**Background**

We supply storage installations to builders of warehouse systems. Goods wait in racks inside a fenced grid and have to reach people at picking stations. For this we need a low-profile lifting AGV: it drives under a rack, lifts it and carries it over a floor marked with printed codes. Customers will take 800 a year.

**Goals**

- Carry 300 kg. The load's centre of mass may lie 50 mm off the rack's middle and 1 m above the floor.
- Drive under a rack whose flat underside is 280 mm high, with at least 25 mm to spare.
- Lift the rack's legs at least 25 mm off the floor, in 3 s at most, and hold them there with the power off.
- Turn on the spot between legs that stand 900 mm apart both ways, while the rack keeps its heading.
- Turn the rack by 90 degrees over a standing vehicle in 3 s (rack about 1 m square).
- Travel at 1 m/s laden, and brake from that within 0.7 m.
- Read the floor's codes, and the code under the rack's middle.
- Work an 8-hour shift on one charge.

**Constraints**

- Mass: 100 kg at most.
- Floor: dry, level concrete with filled joints, dips up to 2 mm, friction 0.5 or more. Apart from wheels, and anything meant to touch the floor, nothing hangs lower than 15 mm.
- Indoors, 5 to 40 °C, dusty.
- It docks by itself with our 48 V, 15 A chargers, whose round, floating plug has its axis 174 mm above the floor.
- It must stop for obstacles ahead. A touch at either end must stop travel that way. An emergency stop button must be in reach at each end.
- One person must be able to open the vehicle and change its battery with hand tools.

---

**Fitting between four legs and under 280 mm**

The square between the legs leaves a 900 mm circle to turn in, so I bow the ends and round the corners. The body is 760 long over the bumpers and 560 wide over the wheel arches. The bumper's corners sweep 816 mm, which leaves 42 mm on each side.

I budget height from the top down: mat 3, plate 16, slewing ring 24, lift frame 15. With the mat at 248 when lowered, the frame's underside is at 190. Whatever lies under the frame has to fit between there and the chassis floor, whose top is at 33.

**Grip that does not depend on the load**

To turn on the spot I put two driven wheels on the middle line, 508 mm apart, and a swivel caster in each corner. The question is who carries the rack. On a rocking chassis the driven wheels could take half of 390 kg, 957 N each, and grip well. But that needs pivots and beams where the lift has to be. I let the casters carry the payload and press each driven wheel down with springs. Two springs, squeezed 20 mm at 7.3 N/mm, give 292 N. About 6 kg of wheel and drive brings this to 350 N.

At friction 0.5 that is 350 N of braking in all. In a 2 mm dip each wheel loses 29 N, so 321 N remain: 0.82 m/s² on 390 kg, or 0.61 m from 1 m/s.

Rolling at about 2 % takes 77 N, and accelerating at 0.5 m/s² takes 195 N. On wheels of 85 mm radius that is 11.6 N·m each, against 17 rated from a 400 W servo with a 15:1 right-angle gearhead. Its top speed is 200 rpm, or 1.78 m/s. The gearhead sits on a cast bridge that slides 10 mm each way on two hardened rods, 244 apart, in long ball bushes.

The casters bear 390 × 9.81 − 700 = 3126 N. If only a diagonal pair touches and the load is 50 mm off, one caster sees about 1.8 kN of its 2.4. I choose crowned treads, because flat ones scrub too much when the casters swing. I estimate 57 to 68 N·m for a laden spin. The wheels' grip gives 89, or 82 in a dip. This needs a test.

**A lift that rests at both ends**

The load is 300 kg plus about 21 kg of frame, ring, turning drive and plate: 3149 N. A scissor with 200 mm arms would start at about 10 degrees and need 3149 / tan 10° = 17.9 kN. Four screws would fit, but they need a drive that keeps them in step around the cameras in the middle, and nuts that wear in dust.

I use four bell cranks on two cross shafts. Their 60 mm arms swing 30 degrees each way, which gives 60 mm. A 30 mm crank rocks the rear shaft through a connecting rod, and two tie rods take the motion to the front. Half a turn of the crank is the whole stroke. Both ends are dead centres, so the rack rests without torque, and the motor's brake backs this up.

The crank needs most just below mid-stroke, where the rod pulls with 3.44 kN on a 30 mm lever: 103 N·m before friction. The 200:1 gearmotor is rated at 150 and makes the half turn in 2 s. With the arms 15 degrees below level the rod pulls with 3149 × cos 15° / cos 30° = 3.5 kN, which would be hard on a gearhead's own bearings, so the crank runs in a double-row ball bearing in a milled bracket.

With the load 50 mm to the right, the right-hand links carry 2320 N, or 139 N·m at the cranks. If one key takes all of it, 31 mm of effective length sees 2 × 139,000 / (25 × 3 × 31) = 120 MPa; I allow 150. A 15 mm plate alone cannot hold such a key, so each bell crank has a 30 mm boss welded on. It stands 2.5 mm off centre, toward the keyway, to clear the lowered turning drive.

Two 20 mm posts with ball bushes guide the frame.

**Keeping the rack's heading**

A four-point slewing ring carries the plate. A 24-tooth pinion drives its 144 teeth, and the servo hangs under the frame and rises with it. A 300 kg rack, 1 m square, has 50 kg·m². At 1 rad/s² it needs 50 N·m of the 90 rated and makes a quarter turn in 2.5 s. The plate carries no wires, so there is no slip ring.

Two cameras stand back to back on a fixed bridge on the axis. They look through windows in the chassis and in the lift frame, and the plate is open in the middle.

**Stopping, and backing onto a charger**

A laser scanner in the nose looks ahead, and pressure-sensitive edges cover both ends. Astern there is only the edge, with 10 mm of give, so the vehicle creeps at 80 mm/s that way. To go back any distance it spins under its plate. The charging socket is in the tail on an 8 mm steel bracket, which must take the wheels' push if the plug misses.

Stop buttons sit at opposite corners. Two channels run through both, and each cuts one of two series switches for the drives.

**Castings, sheet and mouldings at 800 a year**

The chassis is one A356 sand casting with an 8 mm floor, ribs, and pads milled where things bolt on. A welded 5 mm steel floor would weigh 39 kg/m² against 21, with less stiffness. Plate, lift frame, wheel bridges and hubs are A356 castings too. The battery tray, the bridge over it and the brackets for sensors and socket are laser-cut, folded sheet, which needs no tools of its own.

The covers are moulded in PC-ABS, because they need screw wells, clip bosses and forked ribs inside, which formed sheet cannot give. A moulded ABS skirt closes the lift's opening with 3 mm round its hem. At full lift the hem is still 6 mm below the deck.

**Wires, assembly and service**

The wheel looms are tied to an arm on the moving bridge and under a fixed rail, with free length between, so the suspension never pulls on a plug. The turning drive's loom has a free length too. The looms to the lift drive and the tail run on two rails under the suspension's cap plates.

I build upward: casters, lift shafts, crank and its drive, guide posts and cameras, then the frame over the posts. Ring, drive units, electronics and battery follow. The covers slide on from the ends and the plate goes on last.

Each cover is held by two M4 screws, driven from the end with the plate down, and its wires are unplugged once it is drawn off 250 mm. The 10 kg battery then slides out to the right, once a gate with two screws is off.

**Check against the brief**

- 300 kg: not yet met, because of the chassis, and to be tested. Casters, keys and drives hold. Braking at 1.1 m/s² with the load's centre 50 mm forward and 1 m up still leaves about 0.4 kN on the rear casters. In the chassis I estimate local peaks of about 145 MPa at sharp rib corners when it stands on one diagonal. That is over my 99 MPa allowance and under the 165 MPa yield. Before release these corners must be rounded, and the ribs thickened where that is not enough, until the peaks work out below 99 MPa and within the casting's fatigue strength, which I have yet to work out; the added metal has to come out of the 10 kg in hand.
- Gap under the rack: met, 32 mm. Legs lifted: 28 mm in 2 s, but not yet shown in the worst case. A 2 mm dip leaves 1 mm over the limit for tilt and flex under an off-centre load, which must be worked out; if that is too little, the plate must stand higher, for which the gap has 7 mm in hand. Holding without power: met.
- Turning between the legs: met for size, 816 mm; laden grip, and how well the plate holds the rack's heading, to be tested.
- Quarter turn: 2.5 s calculated, to be tested with ring friction.
- 1 m/s: met. Braking: to be tested; 0.61 m calculated in a 2 mm dip, without reaction time.
- Codes: both in view; reading to be tested.
- 8 hours: to be tested. 960 Wh allows 120 W on average, and rolling laden at 1 m/s takes 77 W at the wheels alone, so the shift's share of laden driving has to be worked out with the buyer.
- Mass: not settled. I estimate 90 kg of the 100 as drawn; the thicker ribs, the receiver and the deck's strips come on top and must be added up. Floor clearance: met, 18 mm under the casters' forks.
- Temperature and dust: to be tested.
- Charger: socket axis at 174 mm, met; docking to be tested.
- Obstacles ahead: not yet met, for want of a radio receiver, and to be tested. The scanner is not a certified safety type, so I rely on the fence. Beside the front corners only the edge guards, and it cannot absorb 1 m/s. So opening the fence must stop the vehicles before anyone can reach their path, at the picking stations too; for this each needs, before release, a safety-rated radio receiver in its two stop channels, with a reset from outside the fence, since the vehicle's own reset button is out of reach once the fence is shut. The receiver has yet to be chosen and given room.
- Touch stops and stop buttons: to be tested; the circuit provides for both.
- Battery change: met.

Three more weak spots remain open. Fixed grip means that a 3 mm lip stalls the laden vehicle as it creeps, and that from rest even a 1 mm lip can hold it: a pair of casters needs 1563 × 0.265 = 414 N, against 350 N of grip at friction 0.5. The buyer has yet to say whether filled joints or dips leave such edges; if they do, it needs larger caster wheels, since much stiffer springs would lift the empty vehicle off its casters. The lowered plate comes within 12 mm of the deck, and nothing guards that gap. Before release it needs pressure-sensitive strips on the deck, wherever the plate's rim can come down, that stop the lift and send it up again; whether strips that fit the gap react before a finger is hurt has to be tested. To leave them room, the aerial sits in the tail, in the 12 mm deep pocket opposite the stop button: on the deck, 9 mm high, it would leave only 7 mm under the turned plate's rim, where no strip fits. The chassis casting is sensitive to its feeding, so the first ones must be X-rayed, and the feeding changed if they show pores. The changes needed before release are not in the model yet: it still has the sharp rib corners, and it lacks the radio receiver with its outside reset and the strips on the deck.

design.py (build123d, millimetres) builds the pieces and their assembly, and ends with product, the parts list, where each made piece names the folder of its shop programs. Its other words: bodies: what moves as one, the first standing still; joins: how the copies of a body hold; joints: a tree, each at 0 in the pose drawn; flexible: thin and springy; stops: copies that meet at the end of a range; loops: pins that close a linkage; couples: gears, screws, belts and cables; rolls: how it runs on the floor; springs: their two ends; order: each copy with the way it comes from, and how far; show: about six seconds of the product at work; along: threaded on before the wire is fixed; carries: the load of its use; yearly: how many are made in a year; spec: the ratings, loads, sizes and flows of such a product; drives: what moves each axis; tools: tool points with their payload; harnesses: wires and cables with their ends, holds and runs, cut to length. Part 1 of 4:

FILE: design.py
import math
from functools import cache

from build123d import *


# ---------------------------------------------------------------- body and covers
HALF_WIDTH, HALF_LENGTH = 278, 370  # at the foot of the orange trim
BOW_R, CORNER_R = 562, 70
BOW_Y = HALF_LENGTH - BOW_R
CORNER_X = HALF_WIDTH - CORNER_R
BOW_ANGLE = math.degrees(math.asin(CORNER_X / (BOW_R - CORNER_R)))
CORNER_Y = BOW_Y + math.sqrt((BOW_R - CORNER_R) ** 2 - CORNER_X**2)
WAIST_Z, DECK_Z, LEAN = 74, 218, 6
CROWN_FROM, CROWN_R, SHOULDER_R = 482, 135, 16  # the deck rolls off beyond this radius of the bow
WALL, TRIM, THIN, DRAFT = 3, 3, 2.5, 1.5
ROUND, SHUT_OFF = WALL / 2, 4  # a moulding's inside corners, and the lean of walls where its mould shuts
SEAM = 1.2
BAND_FRONT, BAND_REAR, SILL = 112, 100, 7  # a sloping sill runs above the front band
TRIM_TOP, TRIM_FALL = 200, 1.5  # the side panels' upper edge falls toward the ends, degrees
TRIM_END_FRONT, TRIM_END_REAR, BLEND_FRONT, BLEND_REAR = 308, 268, 6, 18  # where the side panels end, and the radius with which they run into the bands
ARCH_Z, ARCH_R, ARCH_BORE, ARCH_X = 95, 101, 89, (252, 280)
ARCH_FOOT, ARCH_TONGUE, TONGUE_TOP = (260, 116), (257.5, 44), 202  # the tongue stands between cap plate and covers: its outer face, its width
FOOT_WIDE, FOOT_SEAT = 18, 9  # of the arch's feet
HOOD_WIDE, HOOD_FROM, HOOD_RISE, HOOD_R = 86, 294, 2, 230
STEP_WIDE, STEP_TO, STEP_DEEP = 250, 245, 14
PANEL = (-218, 218, 106, 172)  # tail panel: from and to across, from and to upward
PANEL_TAB, PANEL_DEEP = (-46, 46, 143, 190), 3
PANEL_TROUGH, TROUGH_DEEP = (-150, 150, 111, 140), 3
STOP_POCKET, POCKET_DEEP = (160, 213, 114, 168), 12
REAR_STOP, FRONT_STOP = (191, 143), (203, 163)
BUTTON_X, BUTTON_Z, KEY_SWITCH = (-122, -78, 78, 122), 158, (-80, 128)
BUTTON_HOLE, KEY_HOLE = 16.2, 12.2
DISPLAY_AT, SCREEN, DISPLAY_SCREWS = (127, 160), (80, 48), (96, 40)
RECESS, BEZEL, BEZEL_FROM, BEZEL_PROUD, RECESS_BACK = (-62, 62, 121, 187), (-74, 74, 113, 230), 326, 2, 305
SOCKET_Z, SOCKET_D, SOCKET_LONG, SOCKET_Y, SOCKET_BORE, FUNNEL = 174, 46, 31, -326, 30, 14
SOCKET_FLOOR, SOCKET_EARS, COLLAR, BARRIER, SOCKET_SHEET, SOCKET_BEND = 3, 56, 13, 9, 8, 16  # the collar carries the lugs clear of the bracket
CONTACT_CIRCLE, CONTACT_STUD, CONTACT_PIN, PILOT_PIN = 18, 15, 18, 13  # the pilot makes last and breaks first
AERIAL_AT = (-191, 143)  # in the pocket opposite the rear stop button, so that the deck under the plate's rim stays free
BUMPER_Z, BUMPER_HIGH, BUMPER_DEEP, BUMPER_WRAP = 50, 40, 15, 56
RAIL_HIGH, RAIL_THICK, RAIL_WRAP, RAIL_SCREWS = 20, 3, 45, (-22, -11, 0, 11, 22)
BUMPER_LEAD, LEAD_HOLE = -17, 12

# ---------------------------------------------------------------- top plate
PLATE_WIDE, PLATE_LONG, PLATE_BOW, PLATE_CORNER = 524, 640, 494, 50
PLATE_HOLE, PLATE_EDGE, MAT = 96, 11, 3
PLATE_HIGH, PLATE_SKIN, PLATE_RIB, PLATE_RIBS, PLATE_HUB = 16, 7, 15, 24, (108, 139)
LABEL, LABEL_Y, LABEL_DEEP, LABEL_R = (106, 66), -224, 3, 4.5
EYE_CIRCLE, PLUG_D = 152, 18  # four plugs in the mat close M8 threads for lifting eyes

# ---------------------------------------------------------------- chassis
CLEARANCE, RIM_IN = 25, 5
EDGE_BREAK = 0.5  # round the rim's foot, where a hand takes hold
FLOOR_Z, RIB_Z, FLOOR_RIB, KEEL_END, PAD_Z, RIM, ROOT_R = 33, 38, 14, 335, 40, 7, 3
LEDGE_IN, LEDGE_THICK = 2, 3.5  # the covers stand on a ledge round the rim's top with their whole wall
GATE_POCKET = (16, 3, 0.8)  # in the ledge under the middle of each cover's foot, it takes the scar of the moulding's gate
LIP_IN, LIP, LIP_Z, LIP_Y, LIP_BOW = 7, 3, 80, 248, 15  # a lip rises behind their foot, along each flank and so many degrees each way on the bows
FORK_Y, FORK_TOOTH, FORK_THICK, FORK_PLAY = (115, 155, 195, 235), 4, 1.6, 0.4  # ribs in the covers' flanks end in forks that slide along the lip
WELL_X, WELL_Y = 206, 103  # wheel wells
RAIL_X, RAIL_Z, RAIL_END = 133, 60, 170  # the two ribs under the lift
BRACE_Y, BRACE_Z, BRACE_SPAN = (-162, -60, 162), 57, 48  # tall ribs lead the lift's forces round the casters
TAIL_BRACE, BRACE_FALL = (82, -358), 10  # two go on to the tail's rim, and fall toward it by so many degrees
VIEW_HOLE, WINDOW_D, WINDOW_THICK, WINDOW_CIRCLE = 70, 94, 3, 82
SEAT_DEEP, POST_TOP, POST_D, POST_BAR, END_THREAD = 5, 196, 16, 17, 18
CASTER_X, CASTER_Y, CASTER_HOLE, CASTER_HIGH, CASTER_WHEEL, CASTER_TRAIL, CASTER_BOLTS = 196, 243, 128, 77, 60, 24, (66, 46)  # as far into the corners as they can swivel
SEAT_THICK, SEAT_TURN, SEAT_REACH, SEAT_ARMS, SEAT_EYE, SEAT_BOSS = 8, 29, 76, (-74, 74, 180), 13, 21  # a seat faces its corner and lies on three bosses
CUP_D, CUP_Z, CUP_WALL, CASTER_PLATE, CASTER_TREAD = 126, 35, 1.5, (84, 66, 5), 22
CASTER_CROWN = 1  # crowned treads scrub little, so the drive wheels can swing the laden casters
SHEET = 2
COVER_SCREW_Z, TAIL_SCREW_X, TAIL_WELL = 134, 124, 9  # each cover has two screws in its end, in reach with the plate down
COVER_POST, POST_SCREWS, TAIL_POST_Y, NOSE_SCREW_X = (25, 16, 102), 13, 330, 49  # the nose's lie at the back of the scanner recess
KEEPER_X, KEEPER_D, KEEPER_STEM, WELL_D, WELL_CLEAR = 207, 24, 12, 14, 4  # at the seam both covers slide into the groove of a keeper on each cap plate

# ---------------------------------------------------------------- drive units
WHEEL_D, WHEEL_WIDE, WHEEL_X, TREAD = 170, 40, 234, 8
AXLE_Z = WHEEL_D / 2
HUB_WEB, HUB_SPIGOT, HUB_CIRCLE, CAP_D, ROSETTE_D = 10, 30, 50, 150, 28
ROD_X, ROD_Y, ROD_D, ROD_COLLAR, TRAVEL, BUMP = 230, 122, 16, 25, 10, 5
BUSH_D, BUSH_LONG, BUSH_Z = 28, 70, 61  # long ball bush LM16L
BOSS_D, BOSS_Z, BOSS_LIP = 40, (60, 135), 18  # the boss stands past both ends of the bush and takes the buffers
WEB, WEB_TOP, DRIVE_PILOT, DRIVE_CIRCLE, MOTOR_TILT, DRIVE_NECK, DRIVE_MID = 12, 58, 68, 86, 10, 62, 40  # the motor travels between the caster and the lowered skirt
# The springs press each wheel down with 350 N, laden or empty, and the casters bear the payload: it needs a level, dry floor of friction 0.5 or more
# Laden, the controller holds it to 1 m/s. Astern only the edge guards, so it creeps: from this speed, in mm/s, 390 kg stop within 8 of the edge's 10 mm
CREEP_SPEED = 80
SPRING_D, SPRING_WIRE, SPRING_COILS, SPRING_FREE = 36, 3.5, 6, 81
SPRING_LONG = POST_TOP - BOSS_Z[1]
CAP_THICK, CAP_POST, CAP_THREAD = 8, (202, 62), 30  # the cap's screws bite 7 mm before the springs are loaded
SERVO, SERVO_400, SERVO_200 = 60, 128, 105  # 60 mm servo frame, lengths with brake and encoder

# ---------------------------------------------------------------- lift
STROKE = 60
SWING = 16
SHAFT_Y, SHAFT_Z, SHAFT_D, SHAFT_BAR = (-146, 54), 85, 25, 28
ARM, LINK, CON_ROD, LUG_REACH, THROW = 60, 110, 108, 56, STROKE / 2
CRANK_Y, CRANK_Z, CRANK_D, CRANK_THICK, CRANK_SHOULDER, CRANK_LONG = -254, 137, 92, 16, (48, 20.1), 50
CRANK_BEARING, BEARING_LIP = (40, 80, 30.2), (72, 3)  # a double-row ball bearing 3208 takes the rod's force off the gearhead
BELL_X, BELL_THICK, LINK_THICK, PIN_D, EYE_D, PLAY, FIT = 106, 15, 12, 16, 18, 0.3, 0.04
BELL_HUB, BELL_EYE, BELL_BOSS_D, BELL_BOSS_LONG = 25, 15, 38, 30  # radii of the plate at shaft and pins; a boss on its inner face lengthens the hub to hold the whole key
BELL_BOSS_OFFSET = 2.5  # toward the keyway: the wall is thick over the key, and thin under the lowered turning drive
NEEDLE_D, BLOCK_BORE = 22, 28  # seats of a needle bearing HK1612 and a 25 x 28 bush
BLOCK_THICK, BLOCK_LONG, BLOCK_BOLTS, BLOCK_TOP = 20, 68, 48, 21
BRACKET_X, BRACKET_THICK, BRACKET_FOOT, LIFT_PILOT, LIFT_CIRCLE, LIFT_HEAD = -75, 40, 32, CRANK_BEARING[1], 100, 118
BRACKET_BOLTS, BRACKET_DOWELS = (20, 140), 118
DOWEL_D, DOWEL_DEEP, DOWEL_SLOT = 6, 12, 8  # one dowel stands in a hole of the bracket, the other in a slot that points to it
GUIDE_Y, GUIDE_D, GUIDE_FOOT, GUIDE_BUSH, GUIDE_DROP = 96, 20, 30, (32, 42), 112  # ball bush LM20
OVERRUN = 1  # the crank's dead centres end the stroke; the guides' stops stand this far beyond
FRAME_X, FRAME_Y, FRAME_R, FRAME_DECK, FRAME_HIGH, LUG_DROP = 140, (-191, 140), 40, 8, 15, 40
SKIRT_GAP, SKIRT_Z, SKIRT_SCREWS = 12, (-53, 22), [(x, y) for x in (-118, 118) for y in (-166, 118)]  # fully raised, its hem is still 6 below the deck
SKIRT_HOLE = 5  # for M4, with room for the scatter of the moulding's shrinkage
DECK_GAP = 3  # round the skirt, too narrow for a finger

# ---------------------------------------------------------------- turntable
MODULE, RING_TEETH, PINION_TEETH, BACKLASH, PINION_ANGLE = 2, 144, 24, 0.12, -67.5
RING_BORE, RING_SPLIT, RING_D, RING_HIGH, INNER_CIRCLE, OUTER_CIRCLE = 180, 232, 276, 24, 202, 258
PINION_Z, PINION_WIDE, TURN_SHAFT, TURN_PILOT, TURN_CIRCLE, TURN_DROP, TURN_NECK = 3, 14, 14, 50, 70, 53, 45
PINION_HUB, PINION_RECESS, HOME_AT = (28, 13), (24, 3), (-50, -50)

# ---------------------------------------------------------------- electrics
BATTERY, BATTERY_Y, TRAY_Z, TRAY_END, TRAY_BOLTS, BAY_PLAY = (420, 116, 96), 221, 85, 238, (458, 134), 2
SHELF_Z = TRAY_Z + SHEET + BATTERY[2] + BAY_PLAY
LEGS_WIDE, LEGS_FROM, PAD = 150, 190, (80, 18, 4)  # the battery slides out between the bridge's right legs; the gate clamps it between two pads
GATE_Z, GATE_SCREW_Z, PAD_AT = (8, 84), 30, 19  # above the tray
STANDOFF, BOARD = 8, 1.6
BOARD_Z = SHELF_Z + STANDOFF
CONTROLLER, CONTROLLER_AT = (130, 84), (-133, 232)
POWER_BOARD, POWER_AT = (150, 84), (122, 232)
COMPUTER, COMPUTER_AT = (92, 56, 19), (-8, 232)
DRIVER, DRIVER_AT, DRIVER_SCREWS = (34, 80, 110), (173, 90), 92
CAMERA_SPAN, CAMERA_FOOT, CAMERA_WIDE, CAMERA_Z, CAMERA_FEET, CAMERA_EARS = 50, 74, 50, 138, (128, 28), 54
LIGHT_D, LIGHT_BORE, LIGHT_SCREWS, LIGHT_Z = 60, 20, 32, 32
SCANNER, SCANNER_Y, SCANNER_Z, SCANNER_FEET = (60, 60, 54), 287, 154, [(-22, 303), (22, 303)]
SOCKET_FEET = [(-20, -290), (20, -290)]
SWITCH_X, STAND_X, SWITCH_Y, SWITCH_Z, SWITCH_TOP, SWITCH_GAP = -76, 36, 106, (55, 115), 156, 1.3
SWITCH_FEET = [(x + 15, SWITCH_Y + y) for x in (SWITCH_X, STAND_X) for y in (-15, 15)]  # a second bracket holds the camera loom
STRAP_AT = (0, -138)
LOOM_AT, LOOM_LONG, LOOM_LANES, LOOM_TIES = (157, -85), 250, (171, 183), (-110, 0, 110)
LOOM_SCREWS = [(198, -50), (198, 10)]
WHEEL_TIE, LOOM_ARM_AT, LOOM_ARM_SCREWS = 95, (-72, 142), (18, 21)  # a wheel's loom is tied under the rail and to an arm on the wheel bridge; the arm's screws: apart, below its top
PEG_AT, PEG_LONG = (-56, -37), 63  # holds the turntable's loom on the lift frame
SHELF_EDGE = BATTERY_Y - BATTERY[1] / 2
SHELF_BARS, TRAY_TIES = (SHELF_EDGE + 4, SHELF_EDGE + BATTERY[1] - 3), (-65, -115)  # for cable ties
FEED_TIES, FRONT_TIES, CHARGE_TIE, COAX_TIE = (-150, -70, -6, 135), (-50, 40), (190, 172), (45, 187)
SIGNAL_TIES = [(x, SHELF_EDGE + 13) for x in (-45, 22, 150)]  # the stop circuit's wires have a row of their own beside the drives' feeds
CLIP_BOSS, CLIP_PILOT, CLIP_BAND, CLIP_LEG, CLIP_SHUT = 7, 2.8, 1.2, 8, 2.6  # the covers' looms hang in P-clips, screwed to bosses under the deck
TAIL_CLIPS = {"right": (55, -286, 207, -90, 3), "middle": (-55, -286, 207, -90, 3), "left": (-118, -282, 207, -90, 4), "corner": (-205, -262, 207, 240, 5), "last": (-238, -202, 207, 180, 5)}  # place, way from the boss, bundle
NOSE_CLIPS = {"first": (150, 294, 203, 90, 3), "last": (221, 281, 203, 70, 4)}

UP = (Align.CENTER, Align.CENTER, Align.MIN)
DOWN = (Align.CENTER, Align.CENTER, Align.MAX)
CUT = Mode.SUBTRACT
LEAD_IN, PRESS, BOND = 0.5, 0.04, 0.02  # a seat's chamfer, the interference of a pressed bush, the gap of a bonded one
H6, F7 = 0.01, 0.03  # how far ground shafts are under size: h6 in ball bushes and needles, f7 in lined bushes
K5 = 0.012  # how far a ball bearing's journal is over size; its housing is J7
PITCH = {3: 0.5, 4: 0.7, 5: 0.8, 6: 1, 8: 1.25}
FREE = {3: 3.4, 4: 4.5, 5: 5.5, 6: 6.6, 8: 9}


def tan(angle):
    return math.tan(math.radians(angle))


def polar(radius, angle, about=(0, 0)):
    return about[0] + radius * math.cos(math.radians(angle)), about[1] + radius * math.sin(math.radians(angle))


def heading(a, b):
    return math.degrees(math.atan2(b[1] - a[1], b[0] - a[0]))


def circle_of(d, count, start=0, about=(0, 0)):
    return [polar(d / 2, start + k * 360 / count, about) for k in range(count)]


def corners(wide, long, about=(0, 0)):
    return [(about[0] + i * wide / 2, about[1] + j * long / 2) for i in (-1, 1) for j in (-1, 1)]


def level(points, z):
    return [Pos(x, y, z) for x, y in points]


def under(points, z):
    return [Pos(x, y, z) * Rot(180, 0, 0) for x, y in points]


def spot(origin, z, x):
    return Plane(origin, x_dir=x, z_dir=z).location


def across(x, point, angle=0):
    """A place whose z runs along the vehicle's x, at a point (y, z) of the side view."""
    return Pos(x, *point) * Plane.YZ.location * Rot(0, 0, angle)


def on_face(x, z, depth=0):
    """A place on a cover's bowed end: z points out of it, y upward."""
    radius = BOW_R - TRIM - (z - WAIST_Z) * tan(LEAN)
    turn = Pos(0, BOW_Y, 0) * Rot(0, 0, -math.degrees(math.asin(x / radius)))
    return turn * spot((0, radius, z), (0, 1, tan(LEAN)), (-1, 0, 0)) * Pos(0, 0, -depth)


def on_rim(angle, out=0):
    return Pos(0, BOW_Y, 0) * Rot(0, 0, angle) * spot((0, BOW_R - RIM_IN + out, BUMPER_Z), (0, 1, 0), (-1, 0, 0))


def lug_height(swing):
    y, z = polar(ARM, swing)
    return SHAFT_Z + z + math.sqrt(LINK**2 - (LUG_REACH - y) ** 2)


HALF_TURN = Rot(0, 0, 180)
FLIP = Rot(180, 0, 0)
SIDES = [HALF_TURN, Location()]  # left, right
ENDS = [Location(), HALF_TURN]  # nose, tail
LUG_Y = [y + LUG_REACH for y in SHAFT_Y]
LIFTED = lug_height(SWING) - lug_height(-30)
FRAME_Z = lug_height(SWING) + LUG_DROP
PLATE_Z = FRAME_Z + RING_HIGH + PLATE_HIGH
GUIDE_SHOULDER = round(FRAME_Z - LIFTED - GUIDE_DROP - OVERRUN, 1)
GUIDE_TOP = GUIDE_SHOULDER + GUIDE_BUSH[1] + STROKE + 2 * OVERRUN
PINION_AT = polar(MODULE * (RING_TEETH + PINION_TEETH) / 2, PINION_ANGLE)
CASTERS = corners(2 * CASTER_X, 2 * CASTER_Y)
SEAT_WAYS = [heading((0, 0), (i, j * tan(SEAT_TURN))) for i, j in corners(2, 2)]
SEAT_HOLES = [polar(SEAT_REACH, way + a, caster) for caster, way in zip(CASTERS, SEAT_WAYS) for a in SEAT_ARMS]
CASTER_HOLES = [p for caster in CASTERS for p in corners(*CASTER_BOLTS, caster)]
RODS = corners(2 * ROD_X, 2 * ROD_Y)
CAP_POSTS = [(-CAP_POST[0], CAP_POST[1]), CAP_POST]
COVER_POSTS = [(s * x, y) for x, y in ((NOSE_SCREW_X, RECESS_BACK - COVER_POST[1] / 2), (TAIL_SCREW_X, COVER_POST[1] / 2 - TAIL_POST_Y)) for s in (-1, 1)]
COVER_POST_HOLES = [p for post in COVER_POSTS for p in circle_of(POST_SCREWS, 2, 0, post)]
GATE_POCKETS = [circle_of(GATE_POCKET[0] - GATE_POCKET[1], 2, 0, (0, s * (HALF_LENGTH - TRIM - WALL / 2))) for s in (-1, 1)]
KEEPERS = [(-KEEPER_X, 0), (KEEPER_X, 0)]
EYES = circle_of(EYE_CIRCLE, 4)
GUIDES = [(0, -GUIDE_Y), (0, GUIDE_Y)]
BLOCK_HOLES = [(x, y + d) for y in SHAFT_Y for x in (-RAIL_X, RAIL_X) for d in (-BLOCK_BOLTS / 2, BLOCK_BOLTS / 2)]
BRACKET_AT = (BRACKET_X + BRACKET_THICK / 2, CRANK_Y)
BRACKET_HOLES = corners(*BRACKET_BOLTS, BRACKET_AT)
DOWEL_HOLES = circle_of(BRACKET_DOWELS, 2, 90, BRACKET_AT)
TRAY_HOLES = corners(*TRAY_BOLTS, (0, BATTERY_Y))
TRAY_POSTS, TRAY_ON_SEATS = TRAY_HOLES[::2], TRAY_HOLES[1::2]
DRIVER_HOLES = corners(2 * DRIVER_AT[0], DRIVER_SCREWS, (0, DRIVER_AT[1]))
WINDOW_HOLES = circle_of(WINDOW_CIRCLE, 3, 90)
ARCH_HOLES = corners(2 * ARCH_FOOT[0], 2 * ARCH_FOOT[1])
INNER_HOLES, OUTER_HOLES = circle_of(INNER_CIRCLE, 8, 22.5), circle_of(OUTER_CIRCLE, 8, 22.5)
TURN_HOLES = circle_of(TURN_CIRCLE, 4, 45, PINION_AT)
CONTACTS = circle_of(CONTACT_CIRCLE, 3, 30)
SHELF_UNITS = [(CONTROLLER, CONTROLLER_AT), (POWER_BOARD, POWER_AT), (COMPUTER, COMPUTER_AT)]
STANDOFFS = [p for size, at in SHELF_UNITS for p in corners(size[0] - 10, size[1] - 10, at)]
SEATS = RODS + CAP_POSTS + GUIDES
PAD_THREADS = {8: BRACKET_HOLES + SOCKET_FEET, 4: DRIVER_HOLES + corners(*CAMERA_FEET) + SCANNER_FEET + SWITCH_FEET, 3: WINDOW_HOLES}
PADS = [  # machined pads of the chassis: from, to, width
    *[(p, p, 34) for p in RODS + GUIDES],
    *[(*COVER_POST_HOLES[k : k + 2], 23) for k in (4, 6)],
    *[(DRIVER_HOLES[k], DRIVER_HOLES[k + 1], 34) for k in (0, 2)],
    *[(p, p, 26) for p in CAP_POSTS],
    *[(corners(*CAMERA_FEET)[k], corners(*CAMERA_FEET)[k + 1], 20) for k in (0, 2)],
    *[(*corners(BRACKET_BOLTS[0], BRACKET_BOLTS[1] - 6, BRACKET_AT)[k::2], 30) for k in (0, 1)],
    (*SOCKET_FEET, 35), (*[(s * (NOSE_SCREW_X + 3), RECESS_BACK - 5) for s in (-1, 1)], 32), (*SWITCH_FEET[:2], 22), (*SWITCH_FEET[2:], 22),
]
FLOOR_RIBS = [((-200, BRACE_Y[1]), (200, BRACE_Y[1])), ((0, -KEEL_END), (0, KEEL_END))] + [((x * RAIL_X, y), (x * ROD_X, y)) for x in (-1, 1) for y in (-ROD_Y, ROD_Y)]
BRACKET_PAD_Y = CRANK_Y + (BRACKET_BOLTS[1] - 6) / 2
FEEDER_RIBS = [  # metal reaches the lone pads through them while the casting freezes
    tuple(COVER_POSTS[2:]), ((BRACKET_AT[0], BRACKET_PAD_Y), (0, BRACKET_PAD_Y)), ((-DRIVER_AT[0], GUIDE_Y), (DRIVER_AT[0], GUIDE_Y)),
    *[((s * CAMERA_FEET[0] / 2, 0), (s * CAMERA_FEET[0] / 2, GUIDE_Y)) for s in (-1, 1)],
]
CHEEK_X = [BRACKET_AT[0] + s * BRACE_SPAN / 2 for s in (-1, 1)]
BRACES = [((-x, y), (x, y)) for x, y in zip((HALF_WIDTH, RAIL_X, HALF_WIDTH), BRACE_Y)] + [((x, BRACE_Y[0]), (x, BRACE_Y[1])) for x in CHEEK_X]
FLANK_EYE, BOW_EYE, INNER_EYE = SEAT_HOLES[-3:]
BRACES += [((s * INNER_EYE[0], -INNER_EYE[1]), (s * TAIL_BRACE[0], TAIL_BRACE[1])) for s in (-1, 1)]
SEAT_WEBS = [  # they tie a seat's bosses to the rim and to the rib under the lift: from, to, width, top
    (FLANK_EYE, (HALF_WIDTH, FLANK_EYE[1]), SEAT_BOSS - 2, WAIST_Z - 4), (BOW_EYE, polar(30, heading((0, BOW_Y), BOW_EYE), BOW_EYE), SEAT_BOSS - 2, WAIST_Z - 4),
    (INNER_EYE, (RAIL_X, RAIL_END - 2), 15, BRACE_Z + 1),
]


# ================================================================ features that many pieces share
def bore(d, deep):
    Cylinder(d / 2, deep, align=DOWN, mode=CUT)


def lead_in(d):
    Cone(d / 2 - LEAD_IN, d / 2 + LEAD_IN, 2 * LEAD_IN, align=DOWN, mode=CUT)


def seat_bore(d, deep):
    bore(d, deep)
    lead_in(d)


def eye_bore(d, thick):
    """Through a flat piece that stands on z = 0, with a lead-in on both sides."""
    with Locations((0, 0, thick), FLIP):
        seat_bore(d, thick)


def blind_thread(d, deep):
    bore(d, deep)
    bore(d - PITCH[d], deep + 3 * PITCH[d])


def countersink(d, deep):
    """For an ISO 10642 head."""
    Cone(0, 1.12 * d, 1.12 * d, align=DOWN, mode=CUT)
    bore(FREE[d], deep)


def outline(points):
    with BuildSketch() as face:
        with BuildLine():
            Polyline(*points, close=True)
        make_face()
    return face.sketch


def turned(points, mode=Mode.ADD):
    """Revolves a half section of (radius, z) points."""
    revolve(Plane.XZ * outline(points), Axis.Z, mode=mode)


def bowed(wide, long, bow, corner):
    """Straight sides, bowed ends, round corners."""
    with BuildSketch() as face:
        Rectangle(wide, long + 10)
        for end in (-1, 1):
            with Locations((0, end * (long / 2 - bow))):
                Circle(bow, mode=Mode.INTERSECT)
        fillet([v for v in face.vertices() if abs(v.X) > corner], corner)
    return face.sketch


def plan(inset):
    return bowed(2 * (HALF_WIDTH - inset), 2 * (HALF_LENGTH - inset), BOW_R - inset, CORNER_R - inset)


def frame_plan(grow):
    with BuildSketch() as face:
        with Locations((0, sum(FRAME_Y) / 2)):
            RectangleRounded(2 * (FRAME_X + grow), FRAME_Y[1] - FRAME_Y[0] + 2 * grow, FRAME_R + grow)
    return face.sketch


def stadium(a, b, wide):
    with BuildSketch() as face:
        with Locations(((a[0] + b[0]) / 2, (a[1] + b[1]) / 2)):
            if a == b:
                Circle(wide / 2)
            else:
                SlotCenterToCenter(math.dist(a, b), wide, rotation=heading(a, b))
    return face.sketch


def oblong(wide, high, radius, about=(0, 0)):
    with BuildSketch() as face:
        with Locations(about):
            RectangleRounded(wide, high, radius)
    return face.sketch


def drafted(sketch, z0, z1, draft=DRAFT):
    """The sketch at z0, narrowing toward z1."""
    with BuildPart() as prism:
        extrude(sketch, abs(z1 - z0), taper=draft)
    return Pos(0, 0, z0) * (prism.solid() if z1 > z0 else prism.solid().mirror(Plane.XY))


def rooted(sketch, z0, z1, draft=DRAFT):
    """A cast rib or boss, with a fillet where it leaves the wall at z0."""
    sunk = math.copysign(0.1, z1 - z0)
    with BuildPart() as rib:
        extrude(Face(sketch.wire().offset_2d(ROOT_R + 0.5)), 1, dir=(0, 0, -1))
        add(drafted(sketch, 0, abs(z1 - z0 + sunk), draft))
        fillet(rib.faces().filter_by(Plane.XY).sort_by(Axis.Z)[1].inner_wires()[0].edges(), ROOT_R)
    return Pos(0, 0, z0 - sunk) * (rib.solid() if z1 > z0 else rib.solid().mirror(Plane.XY))


def hoop(z, section):
    """A round rib under a cast wall at z, filleted on both sides; section: its (radius, z) points from inside to outside."""
    inner, outer, root = section[0][0] - 1, section[-1][0] + 1, z + 0.1
    with BuildSketch(Plane.XZ, mode=Mode.PRIVATE) as half:
        add(outline([(inner - 4, z + 1), (inner - 4, root), (inner, root), *section, (outer, root), (outer + 4, root), (outer + 4, z + 1)]))
        fillet([v for v in half.vertices() if abs(v.Y - root) < 0.01 and inner - 1 < v.X < outer + 1], ROOT_R)
    revolve(half.sketch, Axis.Z)


def tooth_form(teeth):
    """Involute spur teeth of 20 degrees, one of them on +x."""
    pitch = MODULE * teeth / 2
    base, root, tip = pitch * math.cos(math.radians(20)), pitch - 1.25 * MODULE, pitch + MODULE
    involute = lambda r: math.tan(math.acos(base / r)) - math.acos(base / r)
    half = lambda r: math.degrees((math.pi * MODULE / 2 - BACKLASH) / (2 * pitch) + involute(pitch) - involute(r))
    start = max(base, root)
    radii = (start, pitch, tip)
    with BuildSketch() as face:
        with BuildLine():
            for k in range(teeth):
                mid, step = k * 360 / teeth, 360 / teeth
                for flank in (-1, 1):
                    ThreePointArc(*[polar(r, mid + flank * half(r)) for r in radii])
                    if start > root:
                        Line(polar(root, mid + flank * half(start)), polar(start, mid + flank * half(start)))
                Line(polar(tip, mid - half(tip)), polar(tip, mid + half(tip)))
                Line(polar(root, mid + half(start)), polar(root, mid + step - half(start)))
        make_face()
    return face.sketch


# ================================================================ covers; each is built as the nose, and the tail's are turned round
@cache
def skin(depth, rise=0, crown=CROWN_R, shoulder=SHOULDER_R):
    """Half of the body, as a solid that lies depth under the covers' outside."""
    top, arc = DECK_Z + rise - depth, crown - depth
    with BuildPart() as body:
        add(drafted(plan(TRIM + depth - 10 * tan(LEAN)), WAIST_Z - 10, DECK_Z + 10, LEAN))
        with BuildSketch(Plane((0, BOW_Y, 0), x_dir=(0, -1, 0), z_dir=(-1, 0, 0))):
            with BuildLine():
                roll = CenterArc((CROWN_FROM, top - arc), arc, 90, -50)
                Polyline(roll @ 1, ((roll @ 1).X, 0), (0, 0), (0, top), roll @ 0)
            make_face()
        revolve(axis=Axis((0, BOW_Y, 0), (0, 0, 1)), mode=Mode.INTERSECT)
        walls = [f for f in body.faces() if f.bounding_box().min.Z < WAIST_Z]
        fillet([e for f in walls for e in f.edges() if e.bounding_box().min.Z > WAIST_Z], shoulder - depth)
        split(bisect_by=Plane.XZ.offset(30), keep=Keep.BOTTOM)
    return body.part


def window(box, grow=0, radius=4, back=280):
    """A prism along y through a cover's end, with draft toward the inside."""
    x0, x1, z0, z1 = box
    more = 2 * (grow + 60 * tan(DRAFT))
    return Rot(90, 0, 0) * drafted(oblong(x1 - x0 + more, z1 - z0 + more, radius + more / 2, ((x0 + x1) / 2, (z0 + z1) / 2)), -410, -back)


def arch_outline(radius):
    """The wheel arch from the side; its legs spread by 1 degree."""
    knee = polar(radius, 1, (0, ARCH_Z))
    foot = knee[0] + knee[1] * tan(1)
    with BuildSketch() as face:
        with BuildLine():
            ThreePointArc(knee, (0, ARCH_Z + radius), (-knee[0], knee[1]))
            Polyline((-knee[0], knee[1]), (-foot, 0), (foot, 0), knee)
        make_face()
    return face.sketch


def arch_way(radius):
    """The wheel arch's outline, right across the vehicle."""
    with BuildPart() as way:
        extrude(Plane.YZ * arch_outline(radius), HALF_WIDTH + 20, both=True)
    return way.part


def hood(depth):
    """The raised hood over the charging socket."""
    with BuildPart() as part:
        add(drafted(oblong(HOOD_WIDE + 8 - 2 * depth, 100, 14 - depth, (0, HOOD_FROM + 46 + depth)), SOCKET_Z + 10, DECK_Z + 8, 8))
        add(skin(depth, HOOD_RISE, HOOD_R, 8), mode=Mode.INTERSECT)
    return part.part


SILL_FOOT, SILL_FROM = BAND_FRONT + PLAY, TRIM_END_FRONT + 6


def sill():
    """It closes the step from the nose down to the orange band, on both sides of the scanner's bezel."""
    with BuildPart() as ledge:
        add(drafted(plan((SILL_FOOT - WAIST_Z) * tan(LEAN)), SILL_FOOT, SILL_FOOT + SILL + 1, math.degrees(math.atan(TRIM / SILL + tan(LEAN)))))
        split(bisect_by=Plane.XZ.offset(-SILL_FROM), keep=Keep.BOTTOM)
        add(window((*BEZEL[:2], WAIST_Z, DECK_Z), PLAY), mode=CUT)
    return ledge.part


def screw_well(at, d, foot, top, depth):
    """A cup that carries a screw's head down to what it is screwed to; both of its inside corners are round."""
    floor, mouth = foot + WALL - depth, top - depth
    low = d / 2 + depth * (1 - tan(SHUT_OFF))
    high = low + (mouth - floor) * tan(SHUT_OFF)
    with BuildPart() as well:
        with BuildSketch(Plane.XZ) as half:
            add(outline([(0, floor), (low, floor), (high, mouth), (high + WALL, mouth), (high + WALL, mouth + WALL), (0, mouth + WALL)]))
            fillet(half.vertices().sort_by(Axis.X)[2 : 4 if depth else 3], ROUND)
        revolve(axis=Axis.Z)
    return Pos(*at) * well.part


CAP_TOP = POST_TOP + CAP_THICK
WELL_FOOT = CAP_TOP + WELL_CLEAR  # the covers' wells pass over the plugs of the boards


TAIL_SCREW_SEATS, NOSE_SCREW_SEATS = ([spot((s * x, y + WALL, COVER_SCREW_Z), (0, 1, 0), (1, 0, 0)) for s in (-1, 1)] for x, y in ((TAIL_SCREW_X, TAIL_POST_Y), (NOSE_SCREW_X, RECESS_BACK)))
PANEL_HOLES = [  # place, diameter
    (on_face(*REAR_STOP, POCKET_DEEP), BUTTON_HOLE),
    *[(on_face(x, BUTTON_Z, PANEL_DEEP), BUTTON_HOLE) for x in BUTTON_X],
    (on_face(*KEY_SWITCH, PANEL_DEEP + TROUGH_DEEP), KEY_HOLE),
    (on_face(*AERIAL_AT, POCKET_DEEP), KEY_HOLE),
]


def clip_seat(x, y, z, way, d):
    """The foot of a P-clip's boss: z points down, x toward the bundle."""
    return spot((*polar(-CLIP_LEG - d / 2, way, (x, y)), z), (0, 0, -1), (*polar(1, way), 0))


def recess(depth):
    """The scanner's recess in the nose, grown by depth."""
    with BuildPart() as hollow:
        add(window(RECESS, depth, back=RECESS_BACK + WALL - depth))
        fillet(hollow.faces().sort_by(Axis.Y)[0].edges(), ROUND + depth)
    return hollow.part


def panel_way(depth):
    """The tail panel's outline, grown by depth, as a prism."""
    with BuildPart() as way:
        add(window(PANEL, depth, 6))
        add(Pos(0, 700, 0) * window(PANEL_TAB, -depth, 10).mirror(Plane.XZ), mode=CUT)
    return way.part


def bow_cone(depth):
    """The cone of a cover's leaning end, depth under its outside."""
    foot = BOW_R - TRIM - depth
    return Pos(0, BOW_Y, WAIST_Z) * Solid.make_cone(foot, foot - (DECK_Z - WAIST_Z) * tan(LEAN), DECK_Z - WAIST_Z)


def sunken_panel(depth):
    """What the pocket at each end, the tail panel, its trough and the screws' wells take out of the tail, grown by depth."""
    with BuildPart() as pocket:
        add(window(STOP_POCKET, depth, 7))
        split(bisect_by=Plane(on_face(*REAR_STOP, POCKET_DEEP + depth)))
        fillet(pocket.faces().sort_by(Axis.Y)[0].edges(), ROUND + depth)
    with BuildPart() as trough:
        add(window(PANEL_TROUGH, depth))
        add(bow_cone(PANEL_DEEP + TROUGH_DEEP + depth), mode=CUT)
    with BuildPart() as panel:
        add(panel_way(depth))
        add(bow_cone(PANEL_DEEP + depth), mode=CUT)
    well = Pos(0, 0, -depth) * Solid.make_cone(TAIL_WELL / 2 + depth, TAIL_WELL / 2 + depth + 20 * tan(DRAFT), 20)
    return [pocket.part, pocket.part.mirror(Plane.YZ), panel.part], [trough.part, *[seat * well for seat in TAIL_SCREW_SEATS]]


def deck_step(depth):
    """What the step takes out of the tail's deck, grown by depth."""
    with BuildPart() as step:
        add(drafted(oblong(STEP_WIDE + 2 * depth, 200, 12 + depth, (0, STEP_TO - 100 + depth)), DECK_Z + 2, DECK_Z - STEP_DEEP - depth, 5))
        collar = HALF_TURN * frame_plan(SKIRT_GAP + DECK_GAP + 1.5 + WALL - depth)  # keeps fingers from under the raised skirt
        add(drafted(collar, DECK_Z - STEP_DEEP - 4, DECK_Z + 4, 2), mode=CUT)
        fillet(step.edges().group_by(Axis.Z)[0], ROUND + depth)
    return step.part


@cache
def cover_form(depth, tail):
    """A cover as a solid, depth under its outside."""
    with BuildPart() as form:
        add(skin(depth))
        if tail:
            add(hood(depth))
            panel, trough = sunken_panel(depth)
            for hollow in panel:
                add(hollow, mode=CUT)
            if depth == WALL:
                floor = form.faces(Select.LAST).filter_by(GeomType.CONE).sort_by_distance(on_face(0, COVER_SCREW_Z, PANEL_DEEP + depth).position)[0]
                fillet([e for mouth in floor.inner_wires() for e in mouth.edges()], ROUND)
            for hollow in trough:
                add(hollow, mode=CUT)
        add(deck_step(depth) if tail else recess(depth), mode=CUT)
        if depth == WALL:
            fillet(form.edges(Select.NEW), ROUND)
        for at in KEEPERS:
            add(screw_well(at, KEEPER_D + 2, WELL_FOOT, DECK_Z, depth), mode=CUT)
    return form.part


def cover_windows(tail):
    """The openings in a cover's end."""
    with BuildPart() as openings:
        if tail:
            with Locations(spot((0, 340, SOCKET_Z), (0, 1, 0), (1, 0, 0))):
                Cone(SOCKET_D / 2 + 0.5, SOCKET_D / 2 + 2, 70, align=UP)
        else:
            x, z = DISPLAY_AT
            add(window((x - SCREEN[0] / 2, x + SCREEN[0] / 2, z - SCREEN[1] / 2, z + SCREEN[1] / 2), radius=3, back=300))
            extrude(Plane.XZ.offset(1 - RECESS_BACK) * oblong(SCANNER[0] + 3, SCANNER[2] + 3, 2, (0, SCANNER_Z)), -WALL - 2)
        with Locations(*[seat * Pos(0, 0, 1) for seat in (TAIL_SCREW_SEATS if tail else NOSE_SCREW_SEATS)]):
            Cylinder(FREE[4] / 2, WALL + 2, align=DOWN)
    return openings.part


def cover_fittings(tail):
    """The forked ribs in a cover's flanks, and the bosses of its loom's clips."""
    reach, seats = LIP_IN + LIP + FORK_PLAY + FORK_TOOTH, [ENDS[tail] * clip_seat(*clip) for clip in (TAIL_CLIPS if tail else NOSE_CLIPS).values()]
    with BuildPart() as fittings:
        add([drafted(oblong(2 * (reach + 1), FORK_THICK + 2, 1.5, (s * HALF_WIDTH, y)), WAIST_Z + 100, WAIST_Z + FORK_PLAY, 0.58) for s in (-1, 1) for y in FORK_Y])
        with Locations(*level(circle_of(2 * HALF_WIDTH, 2), LIP_Z + FORK_PLAY)):
            Box(2 * (reach - FORK_TOOTH), 2 * HALF_LENGTH, LIP_Z, align=DOWN, mode=CUT)
        with Locations(*seats):
            Cone(CLIP_BOSS / 2 + 0.2, CLIP_BOSS / 2, 14, align=DOWN)
            Cone(CLIP_PILOT / 2 - 0.13, CLIP_PILOT / 2, 14, align=DOWN, mode=CUT)
        add(skin(WALL - 0.5), mode=Mode.INTERSECT)
    return fittings.part


def cover(tail):
    """Its two screws pass through the shell itself."""
    with BuildPart() as shell:
        add(cover_form(0, tail))
        if not tail:
            add(sill())
        split(bisect_by=Plane.XY.offset(WAIST_Z))
        split(bisect_by=Plane.XZ.offset(-SEAM / 2), keep=Keep.BOTTOM)
        add(cover_form(WALL, tail), mode=CUT)
        add(arch_way(ARCH_R + 1), mode=CUT)
        extrude(Pos(0, 0, WAIST_Z) * ENDS[tail] * frame_plan(SKIRT_GAP + DECK_GAP), DECK_Z, mode=CUT)  # the lift comes up through the deck
        add(cover_windows(tail), mode=CUT)
        add(cover_fittings(tail))
        with Locations(*level(KEEPERS, WELL_FOOT + WALL)):
            bore(KEEPER_STEM + 1, WALL)
    return shell.part


def make_front_cover():
    with BuildPart() as shell:
        add(cover(False))
        with Locations(on_face(*FRONT_STOP, -1)):
            bore(BUTTON_HOLE, WALL + 2)
    return shell.part


def make_rear_cover():
    with BuildPart() as shell:
        add(cover(True))
        for place, d in PANEL_HOLES:
            with Locations(place * Pos(0, 0, 1)):
                bore(d, WALL + 2)
    return shell.part


def trim(band, end, blend):
    """An orange shell: tall on the sides, a band across the end."""
    slant = (TRIM_TOP - band) * tan(LEAN)
    side = [(10, WAIST_Z), (400, WAIST_Z), (400, band), (end, band), (end - slant, TRIM_TOP - (end - slant) * tan(TRIM_FALL)), (45, TRIM_TOP - 45 * tan(TRIM_FALL))]
    with BuildPart() as shell:
        add(drafted(plan(0), WAIST_Z, DECK_Z, LEAN))
        add(drafted(plan(TRIM), WAIST_Z, DECK_Z, LEAN), mode=CUT)
        with BuildSketch(Plane.YZ) as view:
            add(outline(side))
            fillet([v for v in view.vertices() if 100 < v.X < 390 and v.Y < band + 1], blend)
            fillet([v for v in view.vertices() if 100 < v.X < 390 and v.Y > TRIM_TOP - 20], 6)
        extrude(amount=HALF_WIDTH + 10, both=True, mode=Mode.INTERSECT)
        add(arch_way(ARCH_R + 1), mode=CUT)
    return shell.part


def make_front_trim():
    return trim(BAND_FRONT, TRIM_END_FRONT, BLEND_FRONT)


def make_rear_trim():
    return trim(BAND_REAR, TRIM_END_REAR, BLEND_REAR)


def make_scanner_bezel():
    with BuildPart() as bezel:
        add(window(BEZEL, radius=3, back=BEZEL_FROM))
        add(skin(-BEZEL_PROUD), mode=Mode.INTERSECT)
        add([skin(0), recess(0)], mode=CUT)
    return bezel.part


DISPLAY_PLACE = on_face(*DISPLAY_AT, 7.5)


def make_display_frame():
    """Bowed in front to lie in the cover, flat behind for the display."""
    with BuildPart() as frame:
        add(drafted(oblong(DISPLAY_SCREWS[0] + 10, SCREEN[1] + 12, 3), 0, 6))
        add(drafted(oblong(*SCREEN, 2), 6, 0), mode=CUT)
        add(DISPLAY_PLACE.inverse() * skin(WALL), mode=Mode.INTERSECT)
        with Locations(*corners(*DISPLAY_SCREWS)):
            Cone(3, 3.2, 6, align=DOWN)
            with Locations((0, 0, -6)):
                Cone(1.2, 1.1, 7.2, align=UP, mode=CUT)
    return frame.part


def arch_face(depth):
    return Plane((ARCH_X[1] - depth, 0, CLEARANCE - WALL), z_dir=(1, 0, tan(1)))


ARCH_BACK = Plane((ARCH_X[0] - 2, 0, CLEARANCE), z_dir=(1, 0, -tan(1)))
FOOT_TOP = Plane((ARCH_FOOT[0] - FOOT_WIDE / 2, 0, CLEARANCE), z_dir=(tan(1), 0, 1))


def arch_form(depth):
    """The arch as a solid, depth under its outside; it leaves its mould along the axle."""
    with BuildPart() as form:
        add(Plane.YZ * drafted(arch_outline(ARCH_R - depth), ARCH_X[0] - WALL, ARCH_X[1] + 1, 1))
        split(bisect_by=arch_face(depth), keep=Keep.BOTTOM)
        fillet([e for e in form.faces().sort_by(Axis.X)[-1].edges() if e.center().Z > 1], 2 + THIN - depth)
    return form.part


def arch_foot(x, y):
    """It lies under the chassis; its top has draft, but for a flat seat round the screw."""
    with BuildPart() as foot:
        extrude(Pos(0, 0, CLEARANCE) * oblong(FOOT_WIDE, 2 * (ARCH_FOOT[1] - ARCH_R + THIN), 3, (x, y)), -THIN)
        split(bisect_by=FOOT_TOP, keep=Keep.BOTTOM)
        with Locations((x - FOOT_WIDE / 2, y, CLEARANCE)):
            Box((FOOT_WIDE + FOOT_SEAT) / 2, FOOT_SEAT, THIN, align=(Align.MIN, Align.CENTER, Align.MAX))
    return foot.part


def make_wheel_arch():
    tongue_face, tongue_wide = ARCH_TONGUE
    with BuildPart() as arch:
        add(arch_form(0))
        add(Plane.YZ * drafted(oblong(tongue_wide, 20, 1, (0, TONGUE_TOP - 10)), ARCH_X[0], tongue_face))
        split(bisect_by=ARCH_BACK)
        add([arch_foot(*at) for at in ARCH_HOLES[2:]])
        add([arch_form(THIN), arch_way(ARCH_BORE)], mode=CUT)
        split(bisect_by=Plane.XY.offset(CLEARANCE - THIN))
        with Locations(*level(ARCH_HOLES[2:], CLEARANCE)):
            bore(FREE[4], THIN)
    return arch.part

def round_the_end(section, wrap):
    """A section (outward, upward) led along the chassis rim, over the bow and into each corner, up to wrap degrees from straight ahead."""
    with BuildPart() as strip:
        bow = Pos(0, BOW_Y, 0) * Rot(0, 0, -BOW_ANGLE) * Plane.YZ.location * Pos(BOW_R - RIM_IN, BUMPER_Z) * section
        revolve(bow, Axis((0, BOW_Y, 0), (0, 0, 1)), 2 * BOW_ANGLE)
        for x, start in ((CORNER_X, -wrap), (-CORNER_X, BOW_ANGLE)):
            corner = Pos(x, CORNER_Y, 0) * Rot(0, 0, start) * Plane.YZ.location * Pos(CORNER_R - RIM_IN, BUMPER_Z) * section
            revolve(corner, Axis((x, CORNER_Y, 0), (0, 0, 1)), wrap - BOW_ANGLE)
    return strip.part


def rail_section(high):
    return outline([(0, -high / 2), (RAIL_THICK, -high / 2), (RAIL_THICK, high / 2), (0, high / 2)])


def make_bumper_rail():
    with BuildPart() as rail:
        add(round_the_end(rail_section(RAIL_HIGH), RAIL_WRAP))
        with Locations(*[on_rim(a, RAIL_THICK) for a in RAIL_SCREWS]):
            countersink(4, RAIL_THICK + 1)
        with Locations(on_rim(BUMPER_LEAD, RAIL_THICK)):
            bore(LEAD_HOLE, RAIL_THICK + 1)
    return rail.part


def make_safety_edge():
    lobe = BUMPER_HIGH / 4 + 1
    with BuildSketch() as section:
        with Locations((BUMPER_DEEP - lobe, lobe - BUMPER_HIGH / 2), (BUMPER_DEEP - lobe, BUMPER_HIGH / 2 - lobe)):
            Circle(lobe)
        Rectangle(2 * (BUMPER_DEEP - lobe), BUMPER_HIGH)
        split(bisect_by=Plane.YZ)
    with BuildSketch() as chambers:  # for the switch strips
        with Locations((8, -9), (8, 9)):
            SlotOverall(12, 6, rotation=90)
    with BuildPart() as edge:
        add(round_the_end(section.sketch, BUMPER_WRAP))
        add(round_the_end(rail_section(RAIL_HIGH + 0.4), RAIL_WRAP + 3), mode=CUT)
        add(round_the_end(chambers.sketch, BUMPER_WRAP - 4), mode=CUT)
    return edge.part


def skirt_form(depth):
    with BuildPart() as form:
        add(drafted(frame_plan(SKIRT_GAP - depth), SKIRT_Z[0] - depth, SKIRT_Z[1] - depth, 1))
        fillet(form.edges().group_by(Axis.Z)[-1], 4 - depth)
        for at in SKIRT_SCREWS:
            add(screw_well(at, WELL_D, 0, SKIRT_Z[1], depth), mode=CUT)
    return form.part


def make_guard_skirt():
    with BuildPart() as skirt:
        add(skirt_form(0))
        add(skirt_form(WALL), mode=CUT)
        with Locations((0, 0, SKIRT_Z[1])):
            bore(RING_D + 6, WALL)
        with Locations(*level(SKIRT_SCREWS, WALL)):
            bore(SKIRT_HOLE, WALL)
    return skirt.part


def cup_form(depth):
    with BuildPart() as form:
        add(drafted(stadium((0, 0), (0, 0), CUP_D - 2 * depth), CUP_Z, CASTER_HIGH - depth, 4))
        fillet(form.edges().group_by(Axis.Z)[-1], 2.5 - depth)
    return form.part


def make_caster_cup():
    """It keeps fingers and floor dirt out of the body."""
    with BuildPart() as cup:
        add(cup_form(0))
        add(cup_form(CUP_WALL), mode=CUT)
        extrude(oblong(CASTER_PLATE[0] + 1, CASTER_PLATE[1] + 1, 10.5), CASTER_HIGH, mode=CUT)
    return cup.part


# ================================================================ castings; stock is what the foundry leaves on machined faces
# They are ordered as A356-T6 and sized to 0.6 of its 165 MPa yield; the heat treatment is listed with the casting step
def lips(wide):
    middle = LIP_IN + LIP / 2
    with BuildSketch() as faces:
        for s in (-1, 1):
            add(stadium((s * (HALF_WIDTH - middle), -LIP_Y), (s * (HALF_WIDTH - middle), LIP_Y), wide))
            SlotArc(Edge.make_three_point_arc(*[polar(BOW_R - middle, s * 90 + a, (0, s * BOW_Y)) for a in (-LIP_BOW, 0, LIP_BOW)]), wide)
    return faces.sketch


def chassis_casting(stock=0):
    with BuildPart() as braces:
        add([rooted(stadium(a, b, 11), FLOOR_Z, BRACE_Z) for a, b in BRACES])
        split(bisect_by=Plane((*TAIL_BRACE, RIB_Z), z_dir=(0, -tan(BRACE_FALL), 1)), keep=Keep.BOTTOM)
        add([rooted(stadium((i * a[0], j * a[1]), (i * b[0], j * b[1]), wide), FLOOR_Z, top) for a, b, wide, top in SEAT_WEBS for i, j in corners(2, 2)])
        extrude(plan(RIM_IN + 2), WAIST_Z, mode=Mode.INTERSECT)
    with BuildPart() as casting:
        if stock:
            add(drafted(plan(LEDGE_IN - stock - 1), CLEARANCE, LIP_Z + stock, 1.1))
        else:
            extrude(Pos(0, 0, CLEARANCE) * plan(RIM_IN), WAIST_Z - CLEARANCE)
            chamfer(casting.edges().group_by(Axis.Z)[0], EDGE_BREAK)
            extrude(Pos(0, 0, WAIST_Z) * plan(LEDGE_IN), -LEDGE_THICK)
            extrude(Pos(0, 0, WAIST_Z) * lips(LIP), LIP_Z - WAIST_Z, dir=(0, 0, 1))
        with BuildPart(mode=CUT) as tub:
            add(drafted(plan(RIM_IN + RIM), LIP_Z + 3, FLOOR_Z))
            fillet(tub.edges().group_by(Axis.Z)[0], 3)
        add([rooted(stadium(a, b, FLOOR_RIB), FLOOR_Z, RIB_Z, 5) for a, b in FLOOR_RIBS + FEEDER_RIBS])
        add([rooted(stadium(a, b, wide), FLOOR_Z, PAD_Z + stock, 5) for a, b, wide in PADS + [((0, 0), (0, 0), WINDOW_D + 2)]])
        add([rooted(stadium((x, -RAIL_END), (x, RAIL_END), 11), FLOOR_Z, RAIL_Z + stock) for x in (-RAIL_X, RAIL_X)])
        add([rooted(stadium(p, p, 21), FLOOR_Z, RAIL_Z + stock) for p in BLOCK_HOLES])
        add(braces.part)
        add([rooted(stadium(p, p, 16), FLOOR_Z, TRAY_Z + stock) for p in TRAY_POSTS])
        add([rooted(stadium(p, p, SEAT_BOSS), FLOOR_Z, CASTER_HIGH + stock) for p in SEAT_HOLES])
        add([drafted(stadium(p, p, CASTER_HOLE + 1), PAD_Z + 5, CLEARANCE) for p in CASTERS], mode=CUT)
        add(drafted(stadium((0, 0), (0, 0), VIEW_HOLE + 1), PAD_Z + 5, CLEARANCE), mode=CUT)
        for side in SIDES:
            with BuildSketch(mode=Mode.PRIVATE) as well:
                add(oblong(100, 2 * WELL_Y + 3, 8, (WELL_X + 60, 0)))
                add(oblong(100, 92, 8, (WELL_X + 49, 0)))
                fillet([v for v in well.vertices() if abs(v.X - WELL_X - 10) < 0.1 and abs(v.Y) < 50], 2)
            add(side * drafted(well.sketch, LIP_Z + 3, CLEARANCE), mode=CUT)
    return casting.part


def make_chassis():
    with BuildPart() as chassis:
        add(chassis_casting())
        for ends in GATE_POCKETS:
            extrude(Pos(0, 0, WAIST_Z) * stadium(*ends, GATE_POCKET[1]), GATE_POCKET[2], dir=(0, 0, -1), mode=CUT)
        for d, points in PAD_THREADS.items():
            with Locations(*under(points, CLEARANCE)):
                seat_bore(d, PAD_Z - CLEARANCE)
        with Locations(*under(ARCH_HOLES + [STRAP_AT], CLEARANCE)):
            seat_bore(4, PAD_Z - CLEARANCE)
        with Locations(*level(DOWEL_HOLES, PAD_Z)):
            bore(DOWEL_D - PRESS / 2, PAD_Z - CLEARANCE)
        with Locations(*level(BLOCK_HOLES, RAIL_Z), *level(SEAT_HOLES, CASTER_HIGH)):
            blind_thread(8, END_THREAD)
        with Locations(*level(TRAY_POSTS, TRAY_Z)):
            blind_thread(5, END_THREAD)
        with Locations(*under(COVER_POST_HOLES, CLEARANCE)):
            countersink(5, PAD_Z - CLEARANCE)
        with Locations(*level(SEATS, PAD_Z)):
            seat_bore(POST_D, SEAT_DEEP)
        with Locations(*under(SEATS, CLEARANCE)):
            countersink(8, PAD_Z - CLEARANCE)
        with Locations(*[end * on_rim(a) for end in ENDS for a in RAIL_SCREWS]):
            bore(4, RIM + 3)
        with Locations(*[end * on_rim(BUMPER_LEAD) for end in ENDS]):
            bore(LEAD_HOLE, RIM + 3)
    return chassis.part


BOSS_SPAN = [z - AXLE_Z for z in BOSS_Z]
BUSH_SEAT = BUSH_Z + BUSH_LONG - BOSS_Z[0]
LOOM_ARM_HOLES = [p for s in (-1, 1) for p in circle_of(LOOM_ARM_SCREWS[0], 2, 0, (s * LOOM_ARM_AT[0], LOOM_ARM_AT[1] - LOOM_ARM_SCREWS[1] - AXLE_Z))]  # for both sides


def bridge_casting(stock=0):
    """About the axle: z outward, with the rods in the plane z = 0."""
    low, high = BOSS_SPAN[0] - stock, BOSS_SPAN[1] + stock
    with BuildPart() as casting:
        with Locations((-ROD_Y, (low + high) / 2), (ROD_Y, (low + high) / 2)):
            Cylinder(BOSS_D / 2, high - low, rotation=(90, 0, 0))
        if stock:
            wedge = [(low, 0), (low + 1, -25), (high - 1, -25), (high, 0), (high - 1, 25), (low + 1, 25)]
            extrude(Plane.YZ * outline(wedge), 2 * ROD_Y, both=True, mode=Mode.INTERSECT)
        with BuildSketch(mode=Mode.PRIVATE) as web:
            add(outline([(-ROD_Y, 42), (-ROD_Y, -14), (-28, -52), (28, -52), (ROD_Y, -14), (ROD_Y, 42), (40, WEB_TOP), (-40, WEB_TOP)]))
            fillet([v for v in web.vertices() if abs(v.X) < 50], 40)
        add(drafted(web.sketch, 0, 2 - WEB, 3))
        add(drafted(stadium((0, 0), (0, 0), 101), 0, -WEB - stock, 3))
        add([drafted(stadium(p, p, 30), -WEB, 0, 3) for p in ((-76, 10), (76, 10))], mode=CUT)
        add(drafted(stadium((0, 0), (0, 0), DRIVE_PILOT - 4), -WEB - 3, 0, 3), mode=CUT)
    return casting.part


def make_wheel_bridge():
    with BuildPart() as bridge:
        add(bridge_casting())
        with Locations(Pos(0, 0, -WEB) * FLIP):
            seat_bore(DRIVE_PILOT, WEB)
        with Locations(*circle_of(DRIVE_CIRCLE, 6)):
            countersink(6, WEB)
        with Locations(*LOOM_ARM_HOLES):
            bore(4, WEB)
        with Locations(*[spot((x, BOSS_SPAN[0], 0), (0, -1, 0), (1, 0, 0)) for x in (-ROD_Y, ROD_Y)]):
            seat_bore(BUSH_D, BUSH_SEAT)
            bore(BOSS_LIP, BOSS_Z[1] - BOSS_Z[0])
    return bridge.part


HUB_R = WHEEL_D / 2 - TREAD + 1
HUB_TAPER = WHEEL_WIDE * tan(DRAFT)


def hub_casting(stock=0):
    with BuildPart() as casting:
        with BuildSketch(Plane.XZ) as half:
            add(outline([(12, -stock), (HUB_R + stock * tan(DRAFT), -stock), (HUB_R - HUB_TAPER, WHEEL_WIDE), (HUB_R - 8, WHEEL_WIDE), (HUB_R - 9, HUB_WEB - 2), (34, HUB_WEB - 2), (33 - stock / 2, HUB_WEB + stock), (13, HUB_WEB + stock)]))
            fillet([v for v in half.vertices() if abs(v.X - HUB_R + 9) < 0.1], ROOT_R)
        revolve(axis=Axis.Z)
        add([drafted(stadium(p, p, 24), HUB_WEB, -3, 3) for p in circle_of(100, 6, 30)], mode=CUT)
    return casting.part


def make_wheel_hub():
    with BuildPart() as hub:
        add(hub_casting())
        with Locations(FLIP):
            seat_bore(HUB_SPIGOT, HUB_WEB)
        with Locations(*level(circle_of(HUB_CIRCLE, 6), HUB_WEB)):
            bore(FREE[6], HUB_WEB)
    return hub.part


LUGS = [(s * (BELL_X + BELL_THICK / 2), y) for s in (-1, 1) for y in LUG_Y]
FRAME_PILOT, PILOT_BORE = (RING_BORE - 0.1, 3), 172


def frame_casting(stock=0):
    """Its top, which carries the slewing ring, is z = 0."""
    with BuildPart() as casting:
        add(drafted(frame_plan(stock * tan(DRAFT)), stock, 2 - FRAME_HIGH))
        with BuildPart(mode=CUT) as hollow:
            add(drafted(frame_plan(-8), -FRAME_HIGH, -FRAME_DECK, 5))
            fillet(hollow.edges().group_by(Axis.Z)[-1], 3)
        hoop(-FRAME_DECK, [(89, 1 - FRAME_HIGH), (113, 1 - FRAME_HIGH)])
        turned([(PILOT_BORE / 2 - stock, 0), (FRAME_PILOT[0] / 2 + stock, 0), (FRAME_PILOT[0] / 2 + stock / 2, FRAME_PILOT[1]), (PILOT_BORE / 2 - stock / 2, FRAME_PILOT[1])])
        add([rooted(stadium((-129, y), (129, y), 12), -FRAME_DECK, -24, 3) for y in LUG_Y])
        add(drafted(oblong(SERVO + 6, SERVO + 6, 6, PINION_AT), -FRAME_DECK + 1, -FRAME_HIGH - stock, 3))
        add([rooted(stadium(p, p, 46), -FRAME_DECK, -GUIDE_DROP - stock, 1.1) for p in GUIDES])
        add(rooted(stadium(PEG_AT, PEG_AT, 16), -FRAME_DECK, -PEG_LONG - stock))
        for x, y in LUGS:
            with BuildPart() as lug:
                with BuildSketch(Plane.YZ.offset(x)):
                    with BuildLine():
                        eye = CenterArc((y, -LUG_DROP), 15, 185, 170)
                        Polyline(eye @ 1, (y + 18, -FRAME_DECK + 1), (y - 18, -FRAME_DECK + 1), eye @ 0)
                    make_face()
                extrude(amount=BELL_THICK, both=True)
                half = BELL_THICK / 2
                cheek = [(half + 2.5, -5), (half + 2, -24), (half + 1, -60)] if stock else [(half + 2.5, -5), (half + 2, -24), (half, -24), (half, -60)]
                extrude(Plane.XZ * outline([(x + u, z) for u, z in cheek] + [(x - u, z) for u, z in cheek[::-1]]), 200, both=True, mode=Mode.INTERSECT)
        add(drafted(stadium((0, 0), (0, 0), VIEW_HOLE + 1), -FRAME_HIGH, 5), mode=CUT)
    return casting.part
